We are a road research institute with a small workshop, and our crews mark and tend closed stretches of road by hand. We want a road-maintenance mobile manipulator, a driverless vehicle with a robot arm, to take over the slow jobs.

1. Ten vehicles a year. Aim for €60,000 each in parts and making, with no single tool above €3,000.
2. Without the arm, at most 1.5 m long and 1.0 m wide. At most 275 kg empty, for our van ramp.
3. Travel at 2 m/s, climb 1 in 8 fully loaded, turn on the spot and move sideways onto a line. Any wheel may take a 1 kN sideways knock from a kerb.
4. Anyone at any corner can stop it. From 2 m/s on the level it stands within 2 m, even if power fails.
5. The arm carries 12.5 kg at its tool face and reaches 1.1 m from its own first axis. Our tools fit ISO 9409-1-50-4-M6 and plug into an 8-pin M8 socket with 24 V.
6. Paint lines at least 100 mm wide on its right and ahead, 50 m to a filling. Our paint sprays at 2 bar.
7. Clear loose grit from the road, one second in five. In a separate pass, press down 25 mm sealing tape with at least 350 N, also in dips 10 mm deep. Whatever presses the tape lifts 50 mm clear for travel.
8. Carry ten cones in two stacks, 400 N in all. A cone is 750 mm high on a 350 mm square base; its hollow is 250 mm wide at the bottom and 60 mm near the top. We will add our own cone gripper later.
9. Work 1.5 hours without a cable or exhaust. One person can change the energy store at the roadside.
10. Work in rain and road dust, know its position outdoors and detect obstacles all round.

## Design

## What the loads come to

I design for 300 kg all-up: vehicle, cones, paint and tool.

- **Climbing 1 in 8:** 300 × 9.81 × 0.124 = 365 N, plus about 60 N of rolling resistance.
- **Kerb knock:** 1 kN at the road, 352 mm below the middle of the lower steering bearing, gives 352 Nm in the steering shaft.
- **Arm:** 12.5 kg at its full 1.30 m gives 160 Nm at the shoulder before the arm's own weight.

## Choices that fix the layout

| Question | Chosen | Rejected, and why |
|---|---|---|
| Turning and moving sideways | Four steered, driven wheels | Fixed wheels scrub with 0.7 × 2943 N × 0.465 m = 958 Nm; the motors' peak gives 331 Nm. Two driven wheels with castors can't move sideways |
| Wheel leads | Through a hollow steering shaft, turning ±100° | Slip rings would allow endless steering, which sideways travel doesn't need |
| Arm position | 282 mm ahead of the middle | In the middle, it leaves about 300 mm of deck behind it for 350 mm cone bases |
| Arm source | Own housings, bought reducers and motors | A complete bought arm would take a large share of the €60,000 |

Wheelbase is 930 mm and track 510 mm. With the arm straight out sideways, the payload tips with 12.5 × 9.81 × (1.30 − 0.255) = 128 Nm. The arm and lance add less than their estimated 120 Nm at the shoulder. A 182 kg base resists with 455 Nm.

## A wheel that drives, steers and parks

Each 308 mm foam-filled tyre runs on a 20 Nm hub motor. Four give 80 / 0.154 = 519 N, against 425 N on the slope. A 25 Nm power-off brake sits in each hub. Together they give 649 N, so 300 kg stops from 2 m/s in 0.92 m plus reaction time.

The tyre stands centrally under its steering axis. Turning it at rest needs about 0.7 × 740 N × 0.04 m = 21 Nm. The 100 W gearmotor and 3:1 spur pair give 21 Nm rated and 55 Nm peak.

The steering shaft is 25 mm outside with a 15 mm bore. The kerb knock stresses it to 352,000 / 1335 = 264 MPa, so it is 42CrMo4; S235 would yield. Two tapered roller bearings carry it.

A one-sided leg lets the tyre come off outward. The wheel disc is also the tyre's outer flange, so a tyre change leaves the motor shut.

## Six joints from three modules

| Joint | Estimated need | Motor × 101 | Rated / peak |
|---|---|---|---|
| Shoulder | 279 Nm | 3.6 × 101 = 364 Nm | 281 / 330 Nm |
| Elbow | 142 Nm | 1.8 × 101 = 182 Nm | 140 / 150 Nm |
| Wrists | 20 Nm from payload | 0.48 × 101 = 48 Nm | 39 / 55 Nm |

The base uses the shoulder's module. The motor figures are before gear losses. Strain-wave reducers with crossed-roller bearings leave a hollow centre for the power and data wires.

The brake is a star wheel caught by a pin and clamped between friction washers, so a moving arm slips to a stand at a limited torque. At the shoulder it slips at 2 × 0.25 × 520 N × 0.0148 m = 3.8 Nm. Through the gear that is 384 Nm, above the joint's peak.

The upper arm is a 104 mm tube, bored to a 2.5 mm wall at its ends. There 279 Nm gives 14 MPa, or about 42 MPa beside a pin hole. The ends are bonded, and pins hold their angle.

## Paint, grit and tape

A 2.5 l pressure pot feeds a 0.5 l/min nozzle for five minutes, which at 0.2 m/s is 60 m of line. Inside the lance the paint stays in one PTFE hose, so the printed pieces need no sealed passages.

The blow gun uses 60 l/min and the compressor gives 15, so it can blow one second in four.

Tape is pressed by a 58 mm wide roller, whose face is 48 mm wide between its chamfers. The roller must cover the tape and the vehicle's steering error on both sides, and 48 mm leaves 11.5 mm on each side of 25 mm tape. Beside the belly there is room for only 28 mm, with a face of 18 mm, so the roller reaches under it. Lifted, its 140 mm diameter stays 9 mm below the belly; 160 mm would strike it. It hangs on a parallelogram, which keeps its carrier upright. The 32 mm cylinder pushes with 482 N at 6 bar, and the linkage turns that into 482 × 216 / 259 = 402 N on the roller. It reaches 16 mm below road level and lifts 63 mm clear.

In a bend the roller slides sideways with about 0.35 × 402 = 141 N. The two frame pivots are therefore 16 mm shoulder screws with M12 threads, and their cheek is 5 mm steel. The roller's axle is such a screw too, in a 12 mm carrier. It bears 402 × 31 + 141 × 70 = 22,300 Nmm, which is 240 MPa in the core of an M12 thread and would be 840 MPa in an M8.

## Making ten a year

| Pieces | Material | Process and what it asks |
|---|---|---|
| Floor, spars, ribs, battery tray | S235, 2–5 mm | Laser, fold where needed, weld; flat blanks |
| Covers | 5052-H32, 2 mm | Laser and fold; straight bends |
| Deck | 6061-T6, 8 mm | Laser, drill and tap |
| Legs and crowns | 6061-T6 | Milled from plate |
| Axles and steering shafts | 42CrMo4 | Turned, then keyways milled |
| Joint housings, elbow bend | A356 | Sand cast round one core, then machined |
| Arm tubes | 6061-T6 | Sawn from our own extrusion, ends bored |
| Joint lids | ASA | Printed standing on the rim |
| Cone posts | 6061-T6, 10 mm | Laser-cut blades, slotted into a cross |
| Roller | Acetal | Turned |

The price aim decides the lids and housings. Sixty of each a year, spread over three sizes, don't pay for injection moulds or casting dies. The mass limit decides the deck: 800 × 560 × 8 mm weighs 9.7 kg in aluminium and 28 kg in steel.

## Power, cables and stopping

A 48 V, 30 Ah battery lies low between the axles. The arm, computer, sensors, compressor and slow driving with the brakes held open take about 350 + 60 + 25 + 150 + 100 = 685 W, so 1440 Wh lasts 2.1 hours.

Four corner buttons drop two relays in series. That cuts the wheel drives, arm and compressor and closes the brakes. The arm's paint hose runs outside the links, because the wrists' 8 mm bores already hold the wires.

## Assembly and service

The welded frame comes first, then wheel modules, roller, blow gun and electrics. Covers, deck, air set and cone rack follow. The arm is built up from its foot, then gets its lids and lance. The nose and tail panels and the battery door close last.

The 17 kg battery slides out on a drawer at the right, after removing the door's four screws and two under the belly, and pulling the battery's plug.

## Check against the brief

| Target | Verdict |
|---|---|
| Ten a year, €60,000, tool limit | Not costed; laser work, sand casting and printing serve it |
| 1.5 × 1.0 m | Met: about 1.31 × 0.88 m over sensors and antenna |
| 275 kg empty | To be tested: budget 215 kg, later estimate 246 kg |
| 2 m/s; 1 in 8 | Met by rating on four wheels: 2.5 m/s; 519 N against 425 N. With a wheel unloaded, two motors give 2 × 20 / 0.154 = 260 N rated and 649 N at peak; how long they bear the climb has to be worked out. Standing on the slope with a wheel unloaded missed: 325 N against 365 N |
| Turn on the spot, move sideways | Steering range met: ±100° against 90°; torque at rest to be tested |
| Kerb knock | To be tested; each M8 leg screw may see 1 kN × 314 / 12.5 / 2 = 12.6 kN, before the wheel's own load is added; the screws' class and preload are still to be worked out |
| Corner stops; 2 m stop | Buttons met; distance to be tested, 0.92 m plus reaction; with a wheel unloaded, two brakes need 300 × 2² / (2 × 325) = 1.85 m, which leaves 0.15 m or 0.08 s for the reaction, so the stronger brakes must be sized for this too |
| 12.5 kg; 1.1 m | Reach met at 1.30 m; 12.5 kg to be tested: with the lance counted on top and the forearm level, the elbow needs 1% more than its rating, though less than its peak, and the shoulder has 2 Nm in hand on an estimated arm mass. Gear losses and the time at such loads must be worked out; if the joints fall short, they need stronger motors and reducers |
| Tool face and socket | Met: four M6 on a 50 mm circle; M8 socket with 8 pins and 24 V |
| Paint | 60 m by calculation; 120 mm width to be tested; 2 bar at the nozzle not shown: the hoses' pressure drop from the 4 bar pot needs a sum |
| Grit; tape | One second in four, cleaning to be tested; tape width met, with a 48 mm face on 25 mm tape; steering within 11.5 mm to be tested; 402 N before friction, to be tested; 16 mm dips and 63 mm lift met |
| Ten cones | Missed: the regulator's air hose loops through the left stack's space, and the paint and pilot hoses reach over the edges of both; all three must be rerouted, and their ways, bends and lengths have to be worked out |
| 1.5 hours; battery change | To be tested; 2.1 hours calculated |
| Rain, position, obstacles | To be tested; a sure stop for people missed, as the scanners don't open the stop relays |

These points stay open; the first and last need a change:

- There is no suspension, so a wheel can unload on uneven ground. The one diagonally opposite then carries little too, and two brakes hold 2 × 25 / 0.154 = 325 N, not the slope's 365 N. Each hub needs a brake well above 365 × 0.154 / 2 = 28 Nm; whether it fits has to be worked out.
- The paint hose limits the base joint to 130°, covering the right and ahead. It must come off before a gripper can reach the cones.
- The scanners report to the computer and not to the stop relays, so the site must stay closed. Crews work inside it, so safety-rated scanners must open the relays themselves, with fields sized for the stopping distance and the arm's reach; they will cost more, and their brackets, recesses and wiring have to be worked out.

## Crew in the way, slopes and hoses among the cones

The model that follows still has the plain scanners, 25 Nm brakes and the hoses among the cones. Scanners and brakes hold up its release; the hoses hold up only carrying cones.

design.py (build123d, millimetres) builds the pieces and their assembly, and ends with product, the parts list, where each made piece names the folder of its shop programs. Its other words: bodies: what moves as one, the first standing still; joins: how the copies of a body hold; joints: a tree, each at 0 in the pose drawn; loops: pins that close a linkage; couples: gears, screws, belts and cables; springs: their two ends; cables: drawn only; order: each copy with the way it comes from, and how far; show: about six seconds of the product at work; carries: the load of its use; yearly: how many are made in a year; spec: the ratings, loads, sizes and flows of such a product; drives: what moves each axis; tools: tool points with their payload; harnesses: wires and cables with their ends, holds and runs, cut to length. Part 1 of 6:

FILE: design.py
"""Road-maintenance mobile manipulator: a base on four steered hub motors, a six-axis arm with a lance, an air set and a cone rack.

The nose points to -x and the left side to -y. Sizes, modelling steps, pieces, parts list, assembly, wiring and product follow in turn.
"""
from collections import defaultdict
from contextlib import contextmanager
from dataclasses import dataclass
from functools import cache, wraps
from math import acos, atan2, cos, degrees, hypot, pi, radians, sin, tan

from build123d import *


# ---- Body
TOP_X, TOP_Y, TOP_Z = 405, 286, 628
WAIST_X, WAIST_Y, WAIST_Z = 515, 342, 507
NOSE_X, NOSE_Y = 612, 158
SILL_Z, COVER_T, SEAM_GAP = 387, 2, 2
FOAM_FREE, FOAM_T, SEAM_CORD_R = 3, 2, 3  # the covers' seals, free and as squeezed
EAVE_Z = TOP_Z - FOAM_T
RECESS_X, RECESS_Z, RECESS_W = 385, 478, 56  # the corner recess beside each scanner
PANEL_T, DECK_T, FLOOR_T, FRAME_T, BRACKET_T = 1.5, 8, 5, 3, 4
FLOOR_Z = SILL_Z + COVER_T
FLOOR_TOP, DECK_TOP = FLOOR_Z + FLOOR_T, TOP_Z + DECK_T
SHELF_TOP = FLOOR_TOP + FLOOR_T
SPAR_Y, BULKHEAD_X, SPAR_WINDOWS = 208, 348, (-220, 0, 220)
CROSS_RIB_X, SPAR_ARCH, SPAR_NOSE_Z, RIB_H, SEAT_Y = 518, (361, 494), (545, 490), 60, 314  # the ribs round each wheel's seat
SEAT_Z = FLOOR_Z - FLOOR_T
SPAR_TIES, BULKHEAD_TIES, SPAR_CLIP, EDGE_CLIP_H = (448, 480, 510, 555), range(440, 570, 16), (333, 490), 5  # where cables are held
BELLY_X, BELLY_Y, BELLY_Z, BELLY_END_X, BELLY_KNEE_Z = 250, 208, 213, 326, 285
ROLLER_CHEEK_T = 5  # the left cheek, which carries the roller's pivots
DECK_SCREWS = [(x, y) for x in (-330, -110, 110, 330) for y in (-234, 234)] + [(x, y) for x in (-366, 366) for y in (-150, 150)]
SPAR_FLANGE, BULKHEAD_FLANGE = 42, 32
EAVE_SCREWS, BROW_SCREWS = [(x, -266) for x in (-388, -110, 388)], [(-391, y) for y in (-40, 40)]  # the side and end covers hang under the deck's edge
SILL_SCREWS = [(x, -324) for x in (-320, 0, 340, 490)]
CHIN_SCREWS = [(-588, y) for y in (-110, 110)]
PANEL_SCREWS = [(-245, 24), (245, 24), (-140, 214), (140, 214)]  # across and down the nose
STOP_AT, WHIP_AT, STOP_HOLE = (32, 54), (62, 108), 22.3  # on a corner facet, from the middle of its lower edge; IEC 60947-5-1 hole
SCANNER_U, SCANNER_Z, LIGHT_U, LIGHT_Z, OUTRIGGER_U, OUTRIGGER_Z = 4, 458, -34, 488, -6, 472  # on the corner skirts
LIDAR_X, LIDAR_Z, LIDAR_R = -562, 594, 50
WEDGE_SCREWS = [(-36, 150), (36, 150)]
LIDAR_LEAD = (0, 64)
CONTACT_Z, CONTACT_SCREWS = 450, [(-40, 0), (40, 0)]
MAIN_SWITCH_L = 60
HATCH_AT, HATCH_SCREWS = (320, 450), [(-58, 0), (58, 0)]
MAST_X, MAST_OFF, MAST_Z, MAST_D, MAST_L = 497, 24, 430, 22, 380
MAST_SCREWS, MAST_LEAD = [(-70, 0), (-28, 22), (-28, -22)], (0, -24)
LEAD_HOLE = (-300, 455)

# ---- Electrics in the body
BATTERY, BATTERY_SCREWS = (420, 280, 150), [(x, y) for x in (-180, 180) for y in (-110, 110)]
BATTERY_Z, BATTERY_PLATE_X, BATTERY_PLATE_SCREWS, BATTERY_SOCKET = 228, 228, [(-220, 170), (220, 170)], (0, 156, 92)
SLIDE_X, SLIDE_L, SLIDE_H, SLIDE_SCREWS = (212, 244), 370, 20, [(236.5, y) for y in (-140, 0, 140)]
DOORWAY, DOOR_SCREWS = (230, 221, 381), [(x, z) for x in (-248, 248) for z in (250, 360)]
SHELF_SCREWS = [(x, y) for x in (-275, 275) for y in (-170, 0)]
CONTROLLER, CONTROLLER_AT = (451, 168, 150), (45, 108)
COMPUTER, COMPUTER_AT = (200, 150, 60), (-150, -100)
DRIVE, DRIVE_AT = (140, 84, 32), (170, 264)
COMPRESSOR, COMPRESSOR_AT = (150, 74, 130), (425, 96)
POWER_BOARD, POWER_BOARD_AT, POWER_BOARD_HOLES = (170, 120), (140, -100), [(x, y) for x in (-79, 0, 79) for y in (-54, 54)]
# The power board's fused outlets: net, fuse and steady amps; and the places of all its plugs: the battery's two studs, outlets, four stop buttons, two lights
POWER_OUTLETS = {"J2": ("CHARGE", 15, 0), "J3": ("COMPUTER", 5, 2), "J4": ("ARM", 20, 12.5), "J5": ("DRIVE_1", 20, 13), "J6": ("DRIVE_2", 20, 13), "J7": ("AIR", 5, 3.5), "J8": ("DRIVE_3", 20, 13), "J9": ("DRIVE_4", 20, 13)}
POWER_PLUGS = {"J1": (-72, 8), "J16": (-72, -12), "J2": (-64, 46), "J3": (-46, 46), **{f"J{4 + k}": (18 + 22 * (k % 3), 46 if k < 3 else -46) for k in range(6)},
               **{f"J{10 + k}": (-60 + 22 * (k // 2), -48 + 18 * (k % 2)) for k in range(6)}}
BATTERY_LEAD_AT, BOARD_T, STANDOFF_L, STUD_H = (238, -8), 1.6, 20, 6.5
ARM_CABLE_HOLE, SERVICE_HOLE_AT = 50, (-150, 10)
FLOOR_HOSES = ROLLER_HOSE_AT, PRESS_HOSE_AT, GUN_HOSE_AT = (285, -290), (285, -228), (-552, -62)
ENTRY_BORES = (5, 6, 4.5, 6, 6, 6, 8)  # in the service hole: valve block, proportional valve, camera, three air hoses, and the compressor's

# ---- Wheel modules
WHEELBASE, TRACK = 930, 510
TYRE_R, TYRE_W, RIM_R, RIM_BORE_R, RIM_W, FLANGE_R, LUGS = 154, 124, 93, 82, 84, 101, 30
RIM_SCREW_R, HUB_FACE, BRAKE_R = 87.5, 47, 55
STEER_INNER, STEER_OUTER, STEER_RANGE = 38, 23, 100
AXLE_R, AXLE_BARREL_R, AXLE_COLLAR_R, AXLE_COLLAR, AXLE_SHOULDER, AXLE_FLOAT, AXLE_FLAT = 12.5, 15.5, 19, (-8, -4), 36, 0.3, 10.5
AXLE_KEY_W, AXLE_SLOT_X, AXLE_BORE, AXLE_WINDOW, HUB_SEAL, HUB_SEAL_Z = 8, 13, 12, (12, 28), (20, 7), 49.5  # keyway, the way of the leads, and the seal
AXLE_SLOT_W = AXLE_KEY_W + 0.1  # the keys of brake and stator slide in, and their bond fills the play
LEG_Y, LEG_T, LEG_W = 72, 25, 84
HUB_CABLE_D, LEG_CLIP_Z, LEG_CLIP_STAND, CLIP_REACH = 7, 240, 30, 28
LEG_SCREWS, CAP_SCREWS = (-27, 27), (-24, 24)
CROWN_Z, CROWN_T, CROWN_R, CROWN_SCREW_R = 314, 20, 62, 24
STEER_BEARING_Z, STEER_SCREW_R, STEER_BORE_R = (345, 382), 37, 7.5
MODULE, GEAR_TEETH, PINION_TEETH, BACKLASH, GEAR_Z, GEAR_W = 1.5, 60, 20, 0.1, 402, 14
GEAR_CENTRES = MODULE * (GEAR_TEETH + PINION_TEETH) / 2
BRIDGE_H, BRIDGE_HALF, BRIDGE_SCREW_Y, GEARMOTOR_SCREW_R, GEARMOTOR_L = 42, 37, 51.5, 22, 112
KEY_W, KEY_L, KEY_Z = 5, 16, 405  # DIN 6885
MOTOR_KEY_W, MOTOR_KEY_TOP = 4, 7.5  # DIN 6885, in the gearhead's 12 mm shaft
BRIDGE_SCREWS = [(x, y) for x in (-14, 14) for y in (-BRIDGE_SCREW_Y, BRIDGE_SCREW_Y)]

# ---- Roller under the belly, in x and z
UPPER_PIVOT, LOWER_PIVOT, CYLINDER_PIVOT, ROLLER_AT = (-110, 325), (-130, 238), (335, 335), (193, 76)
LINK_L, LINK_ANGLE, LINK_T, LINK_W, ROD_PIN_AT, LINK_Y, CARRIER_T = 312, -34, 10, 36, 240, -259, 12
THRUST_T, PIN_PLAY, LINK_PIN_L, EYE_PIN_L, ROLLER_PIN_L = 1.5, 0.5, 12, 30, 60  # each shoulder takes a thrust washer, a link or an eye, and this end play
PIN_D, PIVOT_D, BUSH_WALL = 10, 16, 1  # the two pivots on the frame and the roller's axle also bear its side force
SHOULDER_SCREWS = {PIN_D: (8, 8, 16, 7), PIVOT_D: (12, 18, 24, 11)}  # thread and its length; ISO 7379 head and its height
SPARE_PIN_AT, SPARE_MOUNT = 150, (-216, 244)  # a second place for the rod's pin, and a mounting hole in the cheek; screws plug both
ROLLER_R, ROLLER_LIFT, ROLLER_DROP, BARREL_L, SPRING_SEAT = 70, 12, 5, 140, 24  # lifted, the roller stays below the belly
ROLLER_W, EYE_W = ROLLER_PIN_L - THRUST_T - PIN_PLAY, EYE_PIN_L - THRUST_T - PIN_PLAY
GUN_PLATE_X, GUN_PLATE_W, GUN_PLATE_Z, GUN_AT = -528, 196, (146, 312), (-12, 160)
GUN_PLATE_SCREWS = [(y, 296) for y in (-60, 60)]

# ---- On the deck
RAIL_Y, RAIL_T, PLATE_T = 94, 8, 8
PLATE_Z = DECK_TOP + RAIL_T
PLATE_TOP = PLATE_Z + PLATE_T
PLATE_SCREWS = [(x, y) for x in (-340, -282, -205) for y in (-76, 76)] + [(-40, y) for y in (-110, 110)]
ARM_X, ARM_Z, PEDESTAL, PEDESTAL_WALL, PEDESTAL_FLANGE_T = -282, 890, (160, 100), 6, 15
TANK_X, TANK_Y, TANK_Z, TANK_R, TANK_L = -204, -196, 699, 44, 216
AIR_Y, AIR_Z, AIR_X, AIR_DEPTH = -127, 802, (-372, -320, -266), 48  # shut-off valve, filter regulator, proportional valve
VALVE_WALL_Y, VALVE_X, REGULATOR_X, VALVE_Z = -78, -138, -72, 742
BOX_X, BOX_Y, BOX_TOP, BOX_BROW, BOX_KNEE = (-468, -177), (86, 272), 838, 775, (-389, 700)
BOX_SCREWS = [(x, y) for x in (-405, -161) for y in (140, 240)]
PAINT_POT, PAINT_POT_AT = (160, 160, 166), (-283, 186)
BOX_HATCH, BOX_LID_SCREWS = 120, [(-70, 0), (70, 0)]  # over the pot's filler
CAMERA_X, CAMERA_TOP, CAMERA = -378, 809, (55, 100, 62)
RACK_X, RACK_Y, RACK_T, RACK_GAP, RACK_NOTCH = (-76, 366), 432, 10, 10, ((-76, 300), (62, 120))
RACK_TUBE, RACK_TUBE_Y, RACK_TUBE_X = 30, 258, (20, 300)
RACK_Z = DECK_TOP + RACK_TUBE
RACK_TOP = RACK_Z + 2 * RACK_T + RACK_GAP
RACK_SCREWS = [(x, y) for x in (-36, 346) for y in (-296, 296)]
POST_X, POST_Y, POST_H, POST_FOOT, POST_TIP, POST_T, POST_SCREW_R = 158, 190, 482, 214, 80, 10, 62
CROSS_DOWEL_D, CROSS_DOWEL_L, CROSS_DOWEL_Z = 10, 12, 13
HANDLE_X, HANDLE_Y, HANDLE_PITCH, PUCK_AT = 152, 402, 94, (408, -92)
PUCK_LEAD = (320, PUCK_AT[1])

# ---- Arm
SHOULDER_HEIGHT, UPPER_ARM, FOREARM, WRIST_OFFSET, FLANGE_OFFSET = 180.7, 612.7, 571.55, 174.15, 116.55
BASE_ANGLE, UPPER_ANGLE, FORE_ANGLE, TOOL_ANGLE = 22.3, 57.5, -47.3, -22
UPPER_TUBE_R, FORE_TUBE_R, TUBE_WALL, SOCKET_WALL, SOCKET_L, BOND_GAP = 52, 43, 3, 2.5, 25, 0.05
TUBE_PIN, TUBE_PIN_L = 4, 6  # clocks each bonded end in its tube
ROOT_L, COLLAR_L, FORE_ROOT_L, FORE_END_L, BEND_REACH = 36, 18, 14, 16, 82
CAST_WALL, LID_WALL, LID_TILT, LID_SCREW_IN, LID_BOSS_R, LID_SEAT, LID_ANGLES = 5, 2.5, 4, 6.5, 5.5, 5, (75, 145, 215, 285)
LID_GASKET_T, LID_GAP, LID_LIP, LID_LIP_H, LID_WELL, WASHER_T = 1, 0.8, 0.8, 4, 7.4, 0.5
LIP_T, LIP_ROOT, NECK_L, CLAMP_W, CLAMP_GAP, CLAMP_SEAT, CLAMP_NOTCH, PILOT_L, FIT = 3, 4, 7.5, 14, 1.2, 6.5, 8, 3, 0.02  # clamped seams
CAST_FIT = 0.05  # play a side in the castings' milled bores
SKIRT_R, SKIRT_L, SKIRT_BORE_R = 39, 10, 31  # screwed seams
SOLENOID_H, STAR_T, STANDOFF_ANGLE, LEAD_ANGLE, SOLENOID_ANGLE, BRAKE_PLUG_ANGLE = 9, 2, 60, 120, 215, 255
FRICTION_T, FRICTION_W, CLUTCH_SPRING_L, PRELOAD_L, ENCODER_T, SPIGOT_L = 1.5, 4.5, 2.5, 1.5, 2.5, 2
ENCODER_HUB_L, ENCODER_HUB_DEPTH, WIRE_BRIDGE_H, WIRE_BRIDGE_T, WIRE_FOOT_R, WIRE_PEG = 9, 7.5, 18, 3, 3.4, (15.5, 19)
FOOT_R, FOOT_BOLT_R, FOOT_SEAT = 95, 85, 20  # four M8 on a 170 circle
TOOL_BOARD_R, TOOL_BOARD_HOLES, TOOL_PLUGS = 31, [(-25, 0), (24, 9), (0, -25)], {"J1": (0, -4), "J2": (0, 7)}
TOOL_FACE_R, TOOL_BOLT_R, TOOL_RECESS_R = 31.5, 25, 15.75  # ISO 9409-1-50-4-M6


@dataclass(frozen=True)
class Seam:
    """A clamped seam between two sections of the arm, by its radii."""
    name: str
    outer: float
    bore: float
    bolt: int
    lip = property(lambda s: s.outer - 8.5)
    neck = property(lambda s: s.outer - 12.5)
    dowel = property(lambda s: (s.neck + s.bore) / 2)
    screw = property(lambda s: s.outer - 6 + s.bolt / 2)


@dataclass(frozen=True)
class Reducer:
    """A hat-type strain wave unit with its crossed roller bearing, to the sizes of the SHG-2SH series."""
    size: int
    r: float  # bearing and flexspline, with twelve holes on case_screw_r
    case_screw_r: float
    spline_r: float  # circular spline, with sixteen threads on hub_screw_r
    hub_screw_r: float
    screw: int
    length: float
    spline_w: float
    brim_t: float
    flex_r: float
    seal: tuple  # outer radius and width of the DIN 3760 seal that runs on the circular spline


@dataclass(frozen=True)
class JointSize:
    """A joint module. z runs from its output face to its lid; the side branch points along x."""
    name: str
    r: float  # the barrel
    out: float  # output face to the branch's axis
    side: float  # joint axis to the branch's seam
    seam: Seam | None  # None: screwed
    rim: float  # the lid's rim and crown above the branch's axis, and the rim's slant
    crown: float
    slant: float
    gear: Reducer  # it and all that follows
    gear_z: float
    screw_lengths: tuple  # into the circular spline, and through the bearing into the housing
    stator_r: float
    stack: float
    rotor_r: float
    star_r: float
    tube_r: float
    bearing: str
    mouth_z = property(lambda j: NECK_L + 0.5 if j.seam else SKIRT_L + 3.5)
    branch_r = property(lambda j: j.seam.outer if j.seam else j.r - 1)
    hub_z = property(lambda j: 6 if j.seam else SKIRT_L)
    tube_z = property(lambda j: j.hub_z + 1.5)
    teeth_z = property(lambda j: j.gear_z + SPIGOT_L + 0.5)
    bearing_z = property(lambda j: j.gear_z + j.gear.spline_w)
    cam_top = property(lambda j: j.bearing_z + 2)
    seal_z = property(lambda j: j.bearing_z - j.gear.screw - 0.5)
    case_z = property(lambda j: j.gear_z + j.gear.length)
    shelf_z = property(lambda j: j.case_z + 3)
    room_z = property(lambda j: j.shelf_z + 2 * j.gear.screw + 2)
    can_r = property(lambda j: j.stator_r + 6.5)
    post_r = property(lambda j: j.stator_r + 3.25)
    shaft_r = property(lambda j: BEARINGS[j.bearing][0] / 2)
    race_r = property(lambda j: BEARINGS[j.bearing][1] / 2 + SLIDING)
    race_w = property(lambda j: BEARINGS[j.bearing][2])
    front_z = property(lambda j: j.shelf_z - j.race_w)
    stator_z = property(lambda j: j.shelf_z + 4)
    plate_z = property(lambda j: j.stator_z + j.stack + 6)
    rear_z = property(lambda j: j.plate_z - 3)
    plate_top = property(lambda j: j.plate_z + j.race_w)
    star_z = property(lambda j: j.plate_top + SOLENOID_H + 1.5)
    pin_r = property(lambda j: j.star_r - 3)
    circlip = property(lambda j: CIRCLIPS[2 * j.shaft_r])
    clutch_z = property(lambda j: j.star_z - FRICTION_T - CLUTCH_SPRING_L)
    clutch_top = property(lambda j: j.star_z + STAR_T + FRICTION_T)
    encoder_z = property(lambda j: j.clutch_top + j.circlip[1])
    shaft_top = property(lambda j: j.encoder_z + ENCODER_T)
    board_z = property(lambda j: j.plate_top + STANDOFF_L)
    ring_z = property(lambda j: j.board_z + 4.5)
    board_r = property(lambda j: min(j.r - 12.5, j.can_r + 3))
    gap_r = property(lambda j: (j.board_r + j.r - CAST_WALL) / 2)
    lead_hole = property(lambda j: 13 if j.seam else 9)
    lead_r = property(lambda j: j.can_r - j.lead_hole / 2 - 3)


TYRE_GRIP, BAND_GRIP, SEAL_GRIP = 2, 0.65, 0.15  # by which the rubber is stretched, a side
TIGHT, SLIDING = 0.008, 0.012  # a side, in a bearing's N7 seat, and where its ring slides or is bonded
CIRCLIPS = {17: (16.2, 1, 2.3), 25: (23.9, 1.2, 3)}  # DIN 471: groove, thickness, width
WAVE_PRESS = 0.2  # by which a wave spring stands into what it presses on
BEARINGS = {"6803": (17, 26, 5, 19.9), "6805": (25, 37, 7, 28.8), "6005": (25, 47, 12, 32), "32005": (25, 47, 15, 36)}  # bore, outside, width, over the inner ring
LARGE_SEAM, MIDDLE_SEAM, SMALL_SEAM = Seam("Shoulder", 74, 52.5, 4), Seam("Elbow", 56.5, 36, 3), Seam("Forearm", 45.5, 26, 3)
SIZE_32 = Reducer(32, r=71, case_screw_r=66, spline_r=55, hub_screw_r=50, screw=5, length=42, spline_w=14, brim_t=3.6, flex_r=41, seal=(72.5, 13))
SIZE_25 = Reducer(25, r=55, case_screw_r=51, spline_r=42.5, hub_screw_r=38.5, screw=4, length=34, spline_w=10, brim_t=3.3, flex_r=32, seal=(57.5, 13))
SIZE_17 = Reducer(17, r=40, case_screw_r=37, spline_r=30, hub_screw_r=27, screw=3, length=26.5, spline_w=7.5, brim_t=3, flex_r=22, seal=(41, 7))
SHOULDER = JointSize("Shoulder", r=75.5, out=91, side=85, seam=LARGE_SEAM, rim=50, crown=81, slant=19, gear=SIZE_32, gear_z=18, screw_lengths=(20, 40),
                     stator_r=47, stack=28, rotor_r=29, star_r=32, tube_r=9, bearing="6805")
ELBOW = JointSize("Elbow", r=60, out=66, side=70, seam=MIDDLE_SEAM, rim=46, crown=78, slant=17, gear=SIZE_25, gear_z=16, screw_lengths=(16, 35),
                  stator_r=40, stack=18, rotor_r=25, star_r=29, tube_r=9, bearing="6805")
WRIST = JointSize("Wrist", r=44, out=71.85, side=48, seam=None, rim=37, crown=58, slant=17, gear=SIZE_17, gear_z=18, screw_lengths=(14, 30),
                  stator_r=24, stack=12.5, rotor_r=14, star_r=23.5, tube_r=5, bearing="6803")
GEAR_RATIO = 101  # a 100:1 unit whose flexspline stands and whose circular spline turns
FOOT_H, TOOL_FLANGE_L = SHOULDER_HEIGHT - SHOULDER.out, FLANGE_OFFSET - WRIST.out
BEND_OFFSET = SHOULDER.side + SHOULDER.out - ELBOW.out + WRIST.out + WRIST.side - WRIST_OFFSET
UPPER_TUBE_L = UPPER_ARM - SHOULDER.side - ELBOW.side - ROOT_L - COLLAR_L
FORE_TUBE_L = FOREARM - BEND_REACH - WRIST.side - FORE_ROOT_L - FORE_END_L

# ---- Lance and hose; the tool's z points up into the flange
CHANGER_R, CHANGER_L, ADAPTER_T, BRACKET_W = 38, 38, 6, 48
TOOL_SCREWS = [(x, y) for x in (-10, 10) for y in (-30, 30)]
LANCE_AT, LANCE_ANGLE, LANCE_R, LANCE_WALL, LANCE_SPAN, LANCE_SCREWS = (40, -140), 36.5, 20, 3, (-15, 243), (8, 233)
PIPE_R, PIPE_BEND_R, PIPE_SEAT = 3, 22, 5  # the paint hose in the lance, and how far it goes into valve and nozzle past their seats
VALVE_PORT, NOZZLE_AT, NOZZLE_ANGLE, NOZZLE_SEAT = (72, -100), (38, 265), 11, 56
HOSE_D, HOSE_LIFT, STRAP_W, WRIST_EYE_X, HOSE_GLAND_AT = 34, 32, 22, -66, (-127, 78)


# ======== Modelling steps. Each works on the open BuildPart, and notes what the workshop needs to know of it.
X, Y, Z = Vector(1, 0, 0), Vector(0, 1, 0), Vector(0, 0, 1)
CUT = Mode.SUBTRACT
CENTRE = [(0, 0)]
PITCH = {3: 0.5, 4: 0.7, 5: 0.8, 6: 1, 8: 1.25, 10: 1.5, 12: 1.75}
CLEAR = {3: 3.4, 4: 4.5, 5: 5.5, 6: 6.6, 8: 9}
CAP_HEAD = {3: 5.5, 4: 7, 5: 8.5, 6: 10, 8: 13}
CLINCH_HOLE = {4: 5.4, 6: 8.7}
NOTED = defaultdict(list)


def piece(function):
    """Builds a piece once, and hands on its holes, turned profiles, flats and bends as .features."""
    @cache
    @wraps(function)
    def build(*sizes):
        NOTED.clear()
        part = function(*sizes).part
        part.features = defaultdict(list, NOTED)
        return part
    return build


def plane(origin, z=Z, x=None):
    z = Vector(z).normalized()
    return Plane(origin=origin, z_dir=z, x_dir=x if x is not None else X if abs(z.Z) > 0.999 else Z.cross(z))


def level(z):
    return Plane.XY.offset(z)


def under(z):
    """A face that looks down; its y runs against the piece's."""
    return plane((0, 0, z), -Z)


def polar(r, angle):
    return r * cos(radians(angle)), r * sin(radians(angle))


def circle_of(count, r, start=0):
    return [polar(r, start + k * 360 / count) for k in range(count)]


def shifted(points, by):
    return [(x + by[0], y + by[1]) for x, y in points]


def flipped(points):
    return [(x, -y) for x, y in points]


def both_sides(points):
    """An outline from its half on +y."""
    return points + [(p[0], -p[1], *p[2:]) for p in reversed(points)]


def rectangle(x0, x1, y0, y1, r=0):
    return outline([(x0, y0, r), (x1, y0, r), (x1, y1, r), (x0, y1, r)])


def outline(points):
    """A sketch through corners (x, y) or (x, y, radius)."""
    with BuildSketch() as sketch:
        Polygon(*[p[:2] for p in points], align=None)
        for p in points:
            if len(p) > 2 and p[2]:
                fillet(sketch.vertices().sort_by_distance((*p[:2], 0))[0], p[2])
    return sketch.sketch


def disc(r, points=CENTRE):
    with BuildSketch() as sketch:
        with Locations(*points):
            Circle(r)
    return sketch.sketch


def slot(a, b, width):
    with BuildSketch() as sketch:
        with Locations(((a[0] + b[0]) / 2, (a[1] + b[1]) / 2)):
            SlotCenterToCenter(hypot(b[0] - a[0], b[1] - a[1]), width, rotation=degrees(atan2(b[1] - a[1], b[0] - a[0])))
    return sketch.sketch


def hexagon(across):
    return outline(circle_of(6, across / 2 / cos(pi / 6)))


def pad(sketch, height, on=Plane.XY, mode=Mode.ADD):
    extrude(on * sketch, height, dir=on.z_dir, mode=mode)


def block(x0, x1, y0, y1, z0, z1, r=0, mode=Mode.ADD):
    pad(rectangle(x0, x1, y0, y1, r), z1 - z0, level(z0), mode)


def blank(sketch, thickness, on=Plane.XY):
    """A flat piece cut from sheet."""
    pad(sketch, thickness, on)
    NOTED["flats"].append((on.offset(thickness), thickness))


def half_section(profile):
    """The corners of a profile (r, z) or (r, z, chamfer), and its face."""
    corners = []
    for before, p, after in zip(profile[-1:] + profile, profile, profile[1:] + profile[:1]):
        here = Vector(p[:2])
        corners += [here + (Vector(q[:2]) - here).normalized() * p[2] for q in (before, after)] if len(p) > 2 else [here]
    return [(c.X, c.Y) for c in corners], Face(Wire.make_polygon([(c.X, 0, c.Y) for c in corners]))


def turned(profile, on=Plane.XY, mode=Mode.ADD):
    corners, face = half_section(profile)
    revolve(on * face, Axis(on.origin, on.z_dir), mode=mode)
    NOTED["profiles"].append(corners)


def ring(inner, outer, z0, z1, on=Plane.XY, mode=Mode.ADD):
    turned([(inner, z0), (outer, z0), (outer, z1), (inner, z1)], on, mode)


def sunk(profile, points, on, **hole):
    cutter = Solid.revolve(half_section([(0, 0), *profile])[1], 360, Axis.Z)
    add([on.location * Pos(*p) * cutter for p in points], mode=CUT)
    NOTED["holes"] += [dict(at=tuple(on.from_local_coords(p)), along=tuple(-on.z_dir), **hole) for p in points]


def drill_end(d, depth, blind):
    return [(d / 2, -depth), (0, -depth - 0.3 * d * blind)]


def drill(d, depth, points, on, blind=False, ream=False):
    sunk([(d / 2, 0), *drill_end(d, depth, blind)], points, on, d=d, depth=depth, blind=blind, ream=ream)


def tap(size, depth, points, on, blind=False):
    core = round(size - PITCH[size] + 0.01, 1)
    drilled = depth + 2 * PITCH[size] * blind
    end = [(core / 2, -depth), *drill_end(core, drilled, True)] if blind else [(0, -depth)]
    sunk([(size / 2, 0), (size / 2, -depth), *end], points, on, d=core, depth=drilled, blind=blind, tap=size, tap_depth=depth)


def countersink(size, depth, points, on, below=0):
    """For ISO 10642 heads."""
    d, head = CLEAR[size], 2.24 * size + 2 * below
    sunk([(head / 2, 0), (d / 2, (d - head) / 2), *drill_end(d, depth, False)], points, on, d=d, depth=depth, blind=False, countersink=head)


def counterbore(size, seat, depth, points, on, d=None):
    d = d or CAP_HEAD[size] + 1
    sunk([(d / 2, 0), (d / 2, -seat), (CLEAR[size] / 2, -seat), *drill_end(CLEAR[size], depth, False)], points, on, d=CLEAR[size], depth=depth, blind=False, counterbore=(d, seat))


def stud(size, length, on, pitch=None, bore=0):
    """A bought part's male thread, from the face into the work."""
    ring(bore / 2, size / 2, -length, 0, on)
    thread(True, size, length, on, pitch)


def thread(male, size, length, on, pitch=None):
    NOTED["threads"].append({"male": male, "d": size, "pitch": pitch or PITCH[size], "from": tuple(on.origin), "to": tuple(on.origin - on.z_dir * length)})


def trimmed(corners, point, way):
    """What lies of a polygon beyond point."""
    kept = []
    for a, b in zip(corners, corners[1:] + corners[:1]):
        da, db = (a - point).dot(way), (b - point).dot(way)
        kept += [a] * (da >= 0) + ([a + (b - a) * (da / (da - db))] if da * db < 0 else [])
    return kept


def folded(thickness, radius, outward, *panels):
    """Bent sheet through the sharp corners of its panels. The metal lies behind the first panel, seen from outward; each later one hangs by its first edge on an earlier one."""
    panels = [[Vector(p) for p in panel] for panel in panels]
    flats, faces = [plane(panels[0][0], outward, panels[0][1] - panels[0][0])], list(panels)
    for k, panel in enumerate(panels[1:], 1):
        a, line = panel[0], (panel[1] - panel[0]).normalized()
        parent = max(i for i, f in enumerate(flats) if all(abs(f.to_local_coords(p).Z) < 0.01 for p in panel[:2]))
        middles = [sum(panels[i], Vector()) / len(panels[i]) - a for i in (parent, k)]
        back, onward = [(m - line * m.dot(line)).normalized() for m in middles]
        normal, angle, axis = flats[parent].z_dir, acos(-back.dot(onward)), onward.cross(back).normalized()
        up = 1 if onward.dot(normal) > 0 else -1
        face_r = radius + thickness * (up < 0)
        setback, k_factor = face_r * tan(angle / 2), 0.38 if radius <= thickness else 0.43
        allowance = angle * (radius + k_factor * thickness)
        start, end = a + back * setback, a + onward * setback
        faces[parent], faces[k] = trimmed(faces[parent], start, back), trimmed(panel, end, onward)
        spans = [[(p - a).dot(line) for p in faces[i] if abs((p - edge).dot(way)) < 1e-4] for i, edge, way in ((parent, start, back), (k, end, onward))]
        relief = 4 * thickness * (len(panels) > 5)  # where bends meet at a corner
        p, q = start + line * (max(map(min, spans)) + relief), start + line * (min(map(max, spans)) - relief)
        hinge = Axis(start + normal * up * face_r, axis)
        NOTED["bends"].append(dict(parent=parent, edge=(tuple(p), tuple(q)), way=tuple(-back), allowance=allowance, angle=up * degrees(angle), radius=radius, k=k_factor))
        revolve(Face(Wire.make_polygon([p, q, q - normal * thickness, p - normal * thickness])), hinge, degrees(angle))
        swing = lambda v: v.rotate(Axis((0, 0, 0), axis), degrees(angle))
        flats.append(plane(end + swing(flats[parent].origin - start + back * allowance), swing(normal), swing(flats[parent].x_dir)))
    for corners, flat in zip(faces, flats):
        extrude(Face(Wire.make_polygon(corners)), thickness, dir=-flat.z_dir)
        NOTED["flats"].append((flat, thickness))


def bent_strip(path, width, thickness, on, radius=None):
    """A strip bent along a path of corners on a plane, and as wide along its normal. The metal lies left of the path."""
    at = lambda p, w: on.from_local_coords((*p, w))
    outward = (at(path[1], 0) - at(path[0], 0)).cross(on.z_dir)
    folded(thickness, radius or thickness + (thickness >= 3), outward, *[[at(a, 0), at(a, width), at(b, width), at(b, 0)] for a, b in zip(path, path[1:])])


def side_view(y):
    """Draws in x and z at y; its normal points to -y."""
    return Plane.XZ.offset(-y)


def end_view(x):
    """Draws in y and z at x; its normal points to +x."""
    return Plane.YZ.offset(x)


def gear_outline(teeth):
    """Involute teeth of 20 degrees, one of them on +x."""
    pitch_r = MODULE * teeth / 2
    base_r, root_r, tip_r = pitch_r * cos(radians(20)), pitch_r - 1.25 * MODULE, pitch_r + MODULE
    involute = lambda r: tan(acos(base_r / r)) - acos(base_r / r)
    half = lambda r: degrees((pi * MODULE / 2 - BACKLASH) / (2 * pitch_r) + involute(pitch_r) - involute(max(r, base_r)))
    low_r, step = max(base_r, root_r), 360 / teeth
    with BuildSketch() as sketch:
        with BuildLine():
            for k in range(teeth):
                at = lambda r, side: polar(r, k * step + side * half(r))
                for side in (-1, 1):
                    ThreePointArc(at(low_r, side), at((low_r + tip_r) / 2, side), at(tip_r, side))
                    if low_r > root_r:
                        Line(at(root_r, side), at(low_r, side))
                ThreePointArc(at(tip_r, -1), at(tip_r, 0), at(tip_r, 1))
                ThreePointArc(at(root_r, 1), polar(root_r, (k + 0.5) * step), polar(root_r, (k + 1) * step - half(root_r)))
        make_face()
    return sketch.sketch


# ======== Arm: the joint modules
def branch_plane(j):
    return plane((j.side, 0, j.out), X, Z)


def rim_plane(j):
    return level(j.out + j.rim).rotated((0, -j.slant, 0))


def lid_bosses(j):
    return [polar(j.r - LID_SCREW_IN, angle) for angle in LID_ANGLES]


def lid_screws(j):
    return [(x / cos(radians(j.slant)), y) for x, y in lid_bosses(j)]


def radial_planes(r, on=Plane.XY):
    """Where the six screws of a wrist seam enter."""
    return [Plane(on.location * plane((x * r, y * r, SKIRT_L / 2), (x, y, 0)).location) for x, y in circle_of(6, 1, 30)]


def lip(seam, z=0, way=1):
    """Profile of a seam's tapered lip and neck, from its face at z."""
    return [(seam.lip, z, 0.3), (seam.lip, z + way * LIP_T), (seam.neck, z + way * LIP_ROOT), (seam.neck, z + way * NECK_L)]


def pilot(seam):
    return [(seam.bore - 4, -PILOT_L), (seam.bore - CAST_FIT, -PILOT_L, 0.5), (seam.bore - CAST_FIT, 0)]


def dowel_hole(seam, on):
    drill(3, 5, [(seam.dowel, 0)], on, blind=True, ream=True)


@cache
def housing_room(j):
    """The cored room above the shelf and in the branch."""
    bore, end = (j.seam.bore - 2, j.side - NECK_L) if j.seam else (SKIRT_BORE_R, j.side)
    wide = j.branch_r - CAST_WALL - 1
    with BuildPart() as room:
        turned([(0, 0), (wide, 0), (wide, end - CAST_WALL - (wide - bore)), (bore, end - CAST_WALL), (bore, j.side + 45), (0, j.side + 45)], plane((0, 0, j.out), X, Z))
        ring(0, j.r - 0.5, 0, j.room_z, mode=CUT)
        ring(0, j.r - CAST_WALL, j.room_z, j.out + j.crown + 35)
        for boss in lid_bosses(j):
            ring(0, LID_BOSS_R, j.room_z, 300, plane(boss, Z, boss), CUT)
    return room.part


@piece
def make_housing(j):
    branch, seal_r = branch_plane(j), j.gear.seal[0]
    blind_z = max(j.room_z, j.bearing_z + j.screw_lengths[1] + 2)  # blind threads run on past the screws' ends
    with BuildPart() as housing:
        ring(0, j.r, j.mouth_z, j.out + j.crown + 10)
        split(bisect_by=rim_plane(j), keep=Keep.BOTTOM)
        if j.seam:
            turned([(0, 0), *lip(j.seam, 0, -1), (j.branch_r, -NECK_L), (j.branch_r, -j.side), (0, -j.side)], branch)
            turned([(0, 0), (j.seam.bore + 0.5, 0), (j.seam.bore, -0.5), (j.seam.bore, -PILOT_L - 1), (0, -PILOT_L - 1)], branch, CUT)
        else:
            turned([(0, SKIRT_L - 0.5), (SKIRT_R - FIT, SKIRT_L - 0.5, 0.5), (SKIRT_R - FIT, 0), (j.branch_r, 0), (j.branch_r, -j.side), (0, -j.side)], branch)
        add(housing_room(j), mode=CUT)
        turned([(0, j.mouth_z), (seal_r + 0.5, j.mouth_z), (seal_r, j.mouth_z + 0.5), (seal_r, j.seal_z), (j.gear.r, j.seal_z), (j.gear.r, j.shelf_z), (j.can_r + 0.5, j.shelf_z),
                (j.can_r + 0.5, j.room_z), (0, j.room_z)], mode=CUT)
        for screw in gear_screws(j):
            under_boss = any((Vector(screw) - Vector(boss)).length < LID_BOSS_R for boss in lid_bosses(j))
            tap(j.gear.screw, (blind_z if under_boss else j.room_z) - j.shelf_z, [screw], under(j.shelf_z), blind=under_boss)
        tap(3, 8, lid_screws(j), rim_plane(j), blind=True)
        if j.seam:
            dowel_hole(j.seam, branch)
        else:
            for on in radial_planes(SKIRT_R, branch):
                tap(3, SKIRT_R - SKIRT_BORE_R + 0.5, CENTRE, on)
    return housing


def gear_screws(j):
    return circle_of(12, j.gear.case_screw_r, 15)


def hub_screws(j):
    """They straddle the seam's dowel."""
    return circle_of(16, j.gear.hub_screw_r, 180 / 16)


@cache
def lid_dome(j, inset):
    """In the frame of the lid's rim."""
    joint = rim_plane(j).location.inverse()
    crown = Plane(joint * level(j.out + j.crown - inset).rotated((0, -LID_TILT, 0)).location)
    with BuildPart() as dome:
        pad(disc(j.r - inset), j.crown + 20, Plane(joint * Pos(0, 0, j.out)))
        split(bisect_by=crown, keep=Keep.BOTTOM)
        fillet(dome.faces().sort_by_distance(crown.origin)[0].edges(), 10.5 - inset)
        split(bisect_by=Plane.XY)
    return dome.part


def rim_outline(j, inset):
    with BuildSketch() as rim:
        Ellipse((j.r - inset) / cos(radians(j.slant)), j.r - inset)
    return rim.sketch


@piece
def make_lid(j):  # printed, as ten robots a year pay for no mould
    """Where the wall leans over a screw, its well is open to the side, and drains."""
    open_wells = [(p, *shifted([p], polar(2 * LID_SCREW_IN, angle))) for p, angle in zip(lid_screws(j), LID_ANGLES) if p[0] < 0]
    with BuildPart() as bosses:
        add(lid_dome(j, LID_WALL))
        pad(disc(LID_BOSS_R, lid_screws(j)), 80, mode=CUT)
        for well in open_wells:
            pad(slot(*well, 2 * LID_BOSS_R), 80, mode=CUT)
    with BuildPart() as lid:
        add(lid_dome(j, -LID_LIP))
        split(bisect_by=level(LID_LIP_H), keep=Keep.BOTTOM)
        add(lid_dome(j, 0))
        add(bosses.part, mode=CUT)
        split(bisect_by=level(LID_GAP))
        counterbore(3, 80 - LID_SEAT, 80, lid_screws(j), level(80), LID_WELL)
        for well in open_wells:
            pad(slot(*well, LID_WELL), 80, level(LID_SEAT), CUT)
    return lid


@piece
def make_lid_gasket(j):  # the lid squeezes it by a fifth
    with BuildPart() as gasket:
        blank(rim_outline(j, 0) - (rim_outline(j, CAST_WALL) - disc(LID_BOSS_R, lid_screws(j))), LID_GASKET_T)
        drill(CLEAR[3], LID_GASKET_T, lid_screws(j), level(LID_GASKET_T))
    return gasket


@piece
def make_output_flange(j):
    g, spigot_z = j.gear, j.gear_z + SPIGOT_L
    top = [(g.spline_r, j.gear_z, 0.5), (g.flex_r + 2 - FIT, j.gear_z), (g.flex_r + 2 - FIT, spigot_z, 0.3), (j.tube_r - TIGHT, spigot_z, 0.3), (j.tube_r - TIGHT, j.tube_z),
           (j.tube_r - 1, j.tube_z), (j.tube_r - 1, j.hub_z, 1)]
    with BuildPart() as flange:
        if j.seam:
            turned([(j.seam.bore - 4, j.hub_z), *pilot(j.seam), *lip(j.seam)[:3], (j.seam.neck, j.mouth_z), (g.spline_r, j.mouth_z), *top])
            dowel_hole(j.seam, under(0))
            counterbore(g.screw, PILOT_L + j.hub_z, PILOT_L + j.gear_z, hub_screws(j), under(-PILOT_L))
        else:
            turned([(SKIRT_R, j.hub_z), (SKIRT_R, 0, 0.5), (j.branch_r, 0), (j.branch_r, SKIRT_L + 3), (g.spline_r, SKIRT_L + 3), *top])
            for on in radial_planes(j.branch_r):
                countersink(3, 5, CENTRE, on, below=0.2)
            drill(CLEAR[g.screw], j.gear_z - j.hub_z, hub_screws(j), level(j.gear_z))
    return flange


@piece
def make_cable_tube(j):  # ground, and pressed home in the output flange
    with BuildPart() as tube:
        ring(j.tube_r - 1, j.tube_r, j.tube_z, j.ring_z + ENCODER_HUB_DEPTH)
    return tube


def hub_set_screw(j):
    return plane((j.tube_r + 4, 0, ENCODER_T + 2.5), X)


@piece
def make_encoder_hub(j):
    """It stops on the cable tube's end, which sets the encoder's gap, and its mouth keeps the wires off that end"""
    r, top = j.tube_r, ENCODER_HUB_L
    with BuildPart() as hub:
        turned([(r + SLIDING, 0, 0.3), (r + 2.5 - FIT, 0, 0.3), (r + 2.5 - FIT, ENCODER_T), (r + 4, ENCODER_T), (r + 4, top, 0.5), (r - 1, top, 1), (r - 1, ENCODER_HUB_DEPTH), (r + SLIDING, ENCODER_HUB_DEPTH)])
        tap(3, 4.5, CENTRE, hub_set_screw(j))
    return hub


def bus_r(j):
    """Half the thickness of the bundle in a joint's tube."""
    return 2.6 if j is SHOULDER else 2.3


@piece
def make_wire_bridge(j):
    """It stands on two of the board's screws; the bus is tied to its peg, on the axis, so that no twist reaches the plug"""
    feet, tip = circle_of(3, j.post_r, STANDOFF_ANGLE)[:2], polar(bus_r(j) + 2.5, LEAD_ANGLE)
    with BuildPart() as bridge:
        for foot in feet:
            pad(slot(foot, tip, 5), -WIRE_BRIDGE_T, level(WIRE_PEG[0]))
        ring(0, 2.5, *WIRE_PEG, plane(tip))
        pad(disc(WIRE_FOOT_R, feet), WIRE_BRIDGE_H)
        drill(CLEAR[3], WIRE_BRIDGE_H, feet, level(WIRE_BRIDGE_H))
    return bridge


@piece
def make_output_bearing_outer(j):
    g, top = j.gear, j.case_z - j.gear.brim_t
    with BuildPart() as race:
        ring(g.spline_r + 0.1, g.r - FIT, j.bearing_z, top)
        drill(CLEAR[g.screw], top - j.bearing_z, gear_screws(j), level(top))
    return race


@piece
def make_output_bearing_inner(j):
    with BuildPart() as race:
        ring(j.gear.flex_r + 2, j.gear.spline_r, j.bearing_z, j.case_z - j.gear.brim_t)
    return race


@piece
def make_circular_spline(j):
    g = j.gear
    with BuildPart() as spline:
        turned([(g.flex_r + 2, j.gear_z), (g.spline_r, j.gear_z, 0.5), (g.spline_r, j.bearing_z), (g.flex_r + 0.1, j.bearing_z), (g.flex_r + 0.1, j.teeth_z), (g.flex_r + 2, j.teeth_z)])
        tap(g.screw, g.spline_w, hub_screws(j), under(j.gear_z))
    return spline


@piece
def make_flexspline(j):
    g, brim = j.gear, j.case_z - j.gear.brim_t
    with BuildPart() as hat:
        turned([(g.flex_r - 0.8, j.teeth_z), (g.flex_r, j.teeth_z), (g.flex_r, brim + 1), (g.spline_r + 2, brim + 1), (g.spline_r + 2, brim), (g.r - FIT, brim), (g.r - FIT, j.case_z, 0.5),
                (g.spline_r + 2, j.case_z), (g.spline_r + 2, brim + 1.8), (g.flex_r - 0.8, brim + 1.8)])
        drill(CLEAR[g.screw], g.brim_t, gear_screws(j), level(j.case_z))
    return hat


def flatted_bore(j, r, play=0):
    with BuildSketch() as bore:
        Circle(r + play)
        with Locations((j.shaft_r + play, 0)):
            Rectangle(2, 20, mode=CUT)
    return bore.sketch


@piece
def make_wave_generator(j):
    with BuildPart() as cam:
        with BuildSketch(level(j.teeth_z)):
            Ellipse(j.gear.flex_r - 0.9, j.gear.flex_r - 1.6)
            add(flatted_bore(j, j.shaft_r - 0.25), mode=CUT)
        extrude(amount=j.cam_top - j.teeth_z)
    return cam


@piece
def make_motor_case(j):  # its bearing stands inside the flexspline
    boss_r, low = j.race_r + 4, j.front_z - 2
    with BuildPart() as case:
        turned([(j.race_r - 2, low), (boss_r, low, 0.5), (boss_r, j.case_z), (j.gear.r - CAST_FIT, j.case_z), (j.gear.r - CAST_FIT, j.shelf_z, 0.5), (j.can_r, j.shelf_z), (j.can_r, j.plate_z, 0.5),
                (j.stator_r, j.plate_z, 0.3), (j.stator_r, j.stator_z), (j.stator_r - 1.5, j.stator_z), (j.stator_r - 1.5, j.shelf_z), (j.race_r, j.shelf_z, 0.3), (j.race_r, j.front_z), (j.race_r - 2, j.front_z)])
        drill(CLEAR[j.gear.screw], j.shelf_z - j.case_z, gear_screws(j), under(j.case_z))
        tap(3, 8, circle_of(3, j.post_r, STANDOFF_ANGLE), level(j.plate_z), blind=True)
    return case


@piece
def make_stator(j):
    top, gap_r = j.stator_z + j.stack, j.rotor_r + 0.5
    with BuildPart() as stator:
        turned([(gap_r, j.stator_z), (j.stator_r - FIT, j.stator_z, 0.5), (j.stator_r - FIT, top), (gap_r, top)])
        with BuildSketch(level(j.stator_z - 3)):
            with PolarLocations((gap_r + j.stator_r - 2) / 2, 12):
                Rectangle(j.stator_r - gap_r - 4, 0.45 * gap_r)
        extrude(amount=top - j.stator_z + 6)
    return stator


@piece
def make_rotor(j):
    with BuildPart() as rotor:
        ring(j.shaft_r + 1.4 + FIT, j.rotor_r, j.stator_z, j.stator_z + j.stack)
    return rotor


def circlip_grooves(j):
    width = j.circlip[1] + 0.1
    return [(z, z + width) for z in (j.clutch_z - j.circlip[1], j.encoder_z - width)]


TUBE_BUSH_L = 6


@piece
def make_motor_shaft(j):
    r, seat, cam_r, end_r, groove_r, bore_r = j.shaft_r, j.shaft_r + 0.004, j.shaft_r - 0.25 - FIT, j.shaft_r - FIT, j.circlip[0] / 2, j.tube_r + 0.5
    grooves = [p for low, high in circlip_grooves(j) for p in ((end_r, low), (groove_r, low), (groove_r, high), (end_r, high))]
    with BuildPart() as shaft:
        turned([(bore_r, j.teeth_z), (cam_r, j.teeth_z, 0.3), (cam_r, j.cam_top), (seat, j.cam_top), (seat, j.shelf_z), (r + 1.4, j.shelf_z), (r + 1.4, j.rear_z), (seat, j.rear_z),
                (seat, j.plate_top), (end_r, j.plate_top + 0.5), *grooves, (end_r, j.shaft_top, 0.3), (j.tube_r + 1, j.shaft_top, 0.3), (j.tube_r + 1, j.shaft_top - TUBE_BUSH_L), (bore_r, j.shaft_top - TUBE_BUSH_L)])
        block(r - 1 - FIT, r + 1, -r, r, j.teeth_z, j.cam_top, mode=CUT)
        block(r - 1 - FIT, r + 1, -r, r, j.clutch_z + 1, j.shaft_top, mode=CUT)
    return shaft


@piece
def make_shaft_spacer(j):  # passes the wave generator's thrust to the front bearing
    bore_r, r = j.shaft_r + 0.05, j.shaft_r + 1.4
    with BuildPart() as spacer:
        turned([(bore_r, j.cam_top, 0.2), (r, j.cam_top, 0.2), (r, j.front_z, 0.2), (bore_r, j.front_z, 0.2)])
    return spacer


@piece
def make_bearing_plate(j):  # its bearing slides, under a wave washer
    low, roof = j.plate_z - 2, j.rear_z + j.race_w + PRELOAD_L
    with BuildPart() as plate:
        turned([(j.race_r, low, 0.3), (j.stator_r - FIT, low, 0.3), (j.stator_r - FIT, j.plate_z), (j.can_r, j.plate_z), (j.can_r, j.plate_top, 0.3), (j.race_r - 3, j.plate_top),
                (j.race_r - 3, roof), (j.race_r, roof)])
        top = level(j.plate_top)
        drill(CLEAR[3], j.race_w, circle_of(3, j.post_r, STANDOFF_ANGLE), top)
        drill(j.lead_hole, j.race_w + 2, [polar(j.lead_r, LEAD_ANGLE)], top)
        tap(8, j.race_w + 2, [polar(j.pin_r, SOLENOID_ANGLE)], top)
    return plate


@piece
def make_brake_star(j):
    """It is clamped between two friction washers. When the pin has caught a spoke, the shaft slips in it until the arm stands"""
    with BuildSketch() as arms:
        Circle(j.shaft_r + FRICTION_W)
        with PolarLocations(j.star_r / 2, 6):
            RectangleRounded(j.star_r, 7, 1)
        Circle(j.shaft_r + 0.1, mode=CUT)
    with BuildPart() as star:
        blank(arms.sketch, STAR_T)
    return star


@piece
def make_friction_washer(j):  # the shaft's flat drives it
    with BuildPart() as washer:
        blank(disc(j.shaft_r + FRICTION_W) - flatted_bore(j, j.shaft_r, 0.05), FRICTION_T)
    return washer


@piece
def make_brake_solenoid():  # with its pin drawn back, as when the arm runs
    with BuildPart() as solenoid:
        turned([(0, 0), (6.5, 0), (6.5, SOLENOID_H, 0.5), (2.5, SOLENOID_H), (2.5, SOLENOID_H + 1), (0, SOLENOID_H + 1)])
        stud(8, 5, Plane.XY)
    return solenoid


@piece
def make_encoder_ring(bore_r, outer_r):
    with BuildPart() as magnet:
        ring(bore_r, outer_r, 0, ENCODER_T)
    return magnet


def joint_plugs(j):
    """Radius and angle of the plugs for the bus to the branch, the bus through the tube, the motor and the brake."""
    r = j.board_r - 10.5
    return {"J1": (r, 20), "J2": (min(r, 27), 332), "J3": (r, LEAD_ANGLE), "J4": (r + 3, BRAKE_PLUG_ANGLE)}


@piece
def make_joint_board(j):
    with BuildPart() as board:
        ring(j.tube_r + 1, j.board_r, 0, BOARD_T)
        drill(3.2, BOARD_T, circle_of(3, j.post_r, STANDOFF_ANGLE), level(BOARD_T))
    return board


@piece
def make_shaft_seal(shaft_r, outer_r, width):
    """DIN 3760. Its open side lies against its seat's shoulder, at z = 0."""
    r = outer_r + SEAL_GRIP
    with BuildPart() as seal:
        turned([(shaft_r + 0.5, -width), (r, -width), (r, 0, 0.5), (r - 2, 0), (r - 2, 2 - width), (shaft_r + 2.5, 2 - width), (shaft_r + 2.5, -0.5), (shaft_r + 0.8, -0.5), (shaft_r - SEAL_GRIP, -1.5), (shaft_r + 0.5, -3.5)])
    return seal

@piece
def make_clamp_half(seam):
    inner, bottom, half = seam.neck + 0.4, seam.lip + 0.4, CLAMP_W / 2
    flank = lambda r: LIP_T + (LIP_ROOT - LIP_T) * (seam.lip - r) / (seam.lip - seam.neck)
    with BuildPart() as clamp:
        turned([(inner, -half), (seam.outer, -half, 0.3), (seam.outer, half, 0.3), (inner, half), (inner, flank(inner)), (bottom, flank(bottom)), (bottom, -flank(bottom)), (inner, -flank(inner))])
        split(bisect_by=plane((0, CLAMP_GAP / 2, 0), Y))
        seat = plane((seam.screw, CLAMP_SEAT, 0), Y, X)
        pad(slot((0, 0), (10, 0), CLAMP_NOTCH), 40, seat, CUT)
        drill(CLEAR[seam.bolt], CLAMP_SEAT, CENTRE, plane((seam.screw, CLAMP_GAP / 2, 0), -Y))
        tap(seam.bolt, 6, CENTRE, plane((-seam.screw, CLAMP_GAP / 2, 0), -Y), blind=True)
    return clamp


@piece
def make_seam_band(seam):
    """Its two lips lie in the gaps beside the clamp."""
    r, half = seam.outer, CLAMP_W / 2
    with BuildPart() as band:
        turned(both_sides([(r, half), (r - 1.5, half), (r - 1.5, NECK_L - 0.05), (r + 1.2, NECK_L - 0.05, 0.5)]))
    return band


@piece
def make_band(r, width, thickness):
    with BuildPart() as band:
        ring(r - BAND_GRIP, r + thickness, -width / 2, width / 2)
    return band


# ======== Arm: foot, tubes, elbow bend and tool flange
@piece
def make_foot():
    seam, neck_z = LARGE_SEAM, FOOT_H - NECK_L
    with BuildPart() as foot:
        turned([(70, 0, 1), (FOOT_R, 0, 1), (FOOT_R, FOOT_SEAT), (FOOT_R - 3, FOOT_SEAT + 4), (seam.outer, neck_z - 4), (seam.outer, neck_z), *lip(seam, FOOT_H, -1)[::-1],
                (seam.bore, FOOT_H, 0.5), (seam.bore, neck_z - 8), (63, neck_z - 8), (70, 52)])
        counterbore(8, neck_z - FOOT_SEAT + 1, neck_z, circle_of(4, FOOT_BOLT_R, 45), level(neck_z), 22)
        drill(8, 10, circle_of(2, FOOT_BOLT_R), under(0), blind=True, ream=True)
        dowel_hole(seam, level(FOOT_H))
    return foot


def tube_socket(tube_r, z):
    """Profile of the spigot that is bonded into an arm tube's bored end."""
    r = tube_r - SOCKET_WALL - BOND_GAP
    return [(tube_r, z), (r, z), (r, z + SOCKET_L, 1), (tube_r - TUBE_PIN_L, z + SOCKET_L)]


def tube_pin(r, z, side=1):
    return plane((side * r, 0, z), X * side)


@piece
def make_tube_end(seam, tube_r, length, side=1):
    """Flares from an arm tube to a clamped seam."""
    rise, brim = seam.outer - tube_r, NECK_L + 4
    flare = [(tube_r + rise * (1 - k / 4) ** 2, brim + (length - 1 - brim) * k / 4) for k in (range(5) if rise > 10 else (0, 4))]
    socket = tube_socket(tube_r, length)
    with BuildPart() as end:
        turned([*pilot(seam), *lip(seam), (seam.outer, NECK_L), *flare, *socket, (socket[-1][0], brim + 2), (seam.bore - 4, brim)])
        dowel_hole(seam, under(0))
        drill(TUBE_PIN, 4, CENTRE, tube_pin(socket[1][0], length + SOCKET_L / 2, side), ream=True)
    return end


@piece
def make_forearm_end():
    socket = tube_socket(FORE_TUBE_R, FORE_END_L)
    with BuildPart() as end:
        turned([(socket[-1][0], SKIRT_L), (SKIRT_R, SKIRT_L), (SKIRT_R, 0, 0.5), (FORE_TUBE_R, 0), *socket])
        drill(TUBE_PIN, 4, CENTRE, tube_pin(socket[1][0], FORE_END_L + SOCKET_L / 2, -1), ream=True)
        for on in radial_planes(FORE_TUBE_R):
            countersink(3, 5, CENTRE, on, below=0.2)
    return end


@piece
def make_tube(r, wall, length):
    with BuildPart() as tube:
        ring(r - wall, r, 0, length)
    return tube


@piece
def make_arm_tube(r, length, side):
    seat, bore, depth = r - SOCKET_WALL, r - TUBE_WALL, SOCKET_L + 1
    with BuildPart() as tube:
        turned([(seat, 0), (r, 0), (r, length), (seat, length), (seat, length - depth), (bore, length - depth - 1), (bore, depth + 1), (seat, depth)])
        for z in (SOCKET_L / 2, length - SOCKET_L / 2):
            drill(TUBE_PIN, TUBE_WALL, CENTRE, tube_pin(r, z, side), ream=True)
    return tube


BEND_END = plane((BEND_REACH, 0, BEND_OFFSET), X, Z)


def bend_section(angle, inset=0):
    """A round section of the elbow bend, from 0 at the joint to 90 at the forearm."""
    big, small, reach = MIDDLE_SEAM.outer + 1, SMALL_SEAM.outer, BEND_REACH - NECK_L
    throat = Vector(big, 0, NECK_L) + Vector(reach - big, 0, BEND_OFFSET - small - NECK_L) * (angle / 90)
    back = Vector(reach - (reach + big) * cos(radians(angle)), 0, NECK_L + (BEND_OFFSET + small - NECK_L) * sin(radians(angle)))
    across = throat - back
    return plane((throat + back) / 2, across.cross(Y), across) * disc(across.length / 2 - inset)


@cache
def bend_body():
    with BuildPart() as body:
        loft([bend_section(angle) for angle in (0, 30, 60, 90)])
    return body.part


@cache
def bend_room():
    first, last = MIDDLE_SEAM.outer + 3 - MIDDLE_SEAM.bore, SMALL_SEAM.outer + 2 - SMALL_SEAM.bore
    with BuildPart() as room:
        loft([bend_section(angle, inset) for angle, inset in ((0, first), (30, 7.5), (60, 7), (90, last))])
        ring(0, MIDDLE_SEAM.bore - 2, -40, NECK_L)
        ring(0, SMALL_SEAM.bore - 2, -NECK_L, 40, BEND_END)
    return room.part


@piece
def make_elbow_bend():
    with BuildPart() as bend:
        add(bend_body())
        for seam, face in ((MIDDLE_SEAM, under(0)), (SMALL_SEAM, BEND_END)):
            turned([(0, -PILOT_L - 1), (seam.bore, -PILOT_L - 1), (seam.bore, 0, 0.5), *lip(seam, 0, -1), (0, -NECK_L)], face)
            dowel_hole(seam, face)
        add(bend_room(), mode=CUT)
    return bend


TOOL_SOCKET, TOOL_FLOOR = plane((0, WRIST.r - 1, -9), Y), 16 - TOOL_FLANGE_L


@piece
def make_tool_flange():
    face = -TOOL_FLANGE_L
    with BuildPart() as flange:
        turned([(0, face + 6), (TOOL_RECESS_R, face + 6), (TOOL_RECESS_R, face, 0.5), (TOOL_FACE_R, face, 0.5), (TOOL_FACE_R, face + 3), (WRIST.r, face + 3, 1.5), (WRIST.r, 0, 0.5), (SKIRT_R - FIT, 0),
                (SKIRT_R - FIT, SKIRT_L - 0.5, 0.5), (SKIRT_BORE_R + 2, SKIRT_L - 0.5), (SKIRT_BORE_R + 2, TOOL_FLOOR), (0, TOOL_FLOOR)])
        tap(6, 10, circle_of(4, TOOL_BOLT_R, 45), under(face), blind=True)
        drill(6, 7, [(TOOL_BOLT_R, 0)], under(face), blind=True, ream=True)
        tap(8, 12, CENTRE, TOOL_SOCKET.offset(1))
        tap(3, 6, TOOL_BOARD_HOLES, level(TOOL_FLOOR), blind=True)
        for on in radial_planes(SKIRT_R):
            tap(3, 6.5, CENTRE, on)
    return flange


@piece
def make_tool_board():
    with BuildPart() as board:
        ring(0, TOOL_BOARD_R, 0, BOARD_T)
        drill(3.2, BOARD_T, TOOL_BOARD_HOLES, level(BOARD_T))
    return board


@piece
def make_tool_socket():  # M8, eight pins
    with BuildPart() as socket:
        turned([(0, 0), (5.5, 0), (5.5, 2), (4, 2), (4, 8, 0.5), (0, 8)])
        stud(8, 11, Plane.XY)
    return socket


# ======== Lance and hose holders
LANCE = plane((LANCE_AT[0], 0, LANCE_AT[1]), (-sin(radians(LANCE_ANGLE)), 0, -cos(radians(LANCE_ANGLE))), (-cos(radians(LANCE_ANGLE)), 0, sin(radians(LANCE_ANGLE))))
NOZZLE = plane((NOZZLE_AT[0], 0, NOZZLE_AT[1])).rotated((0, -NOZZLE_ANGLE, 0))
BRACKET_Z = -CHANGER_L - ADAPTER_T
WRIST_EYE_SCREWS = [(-9, -12), (9, -12)]
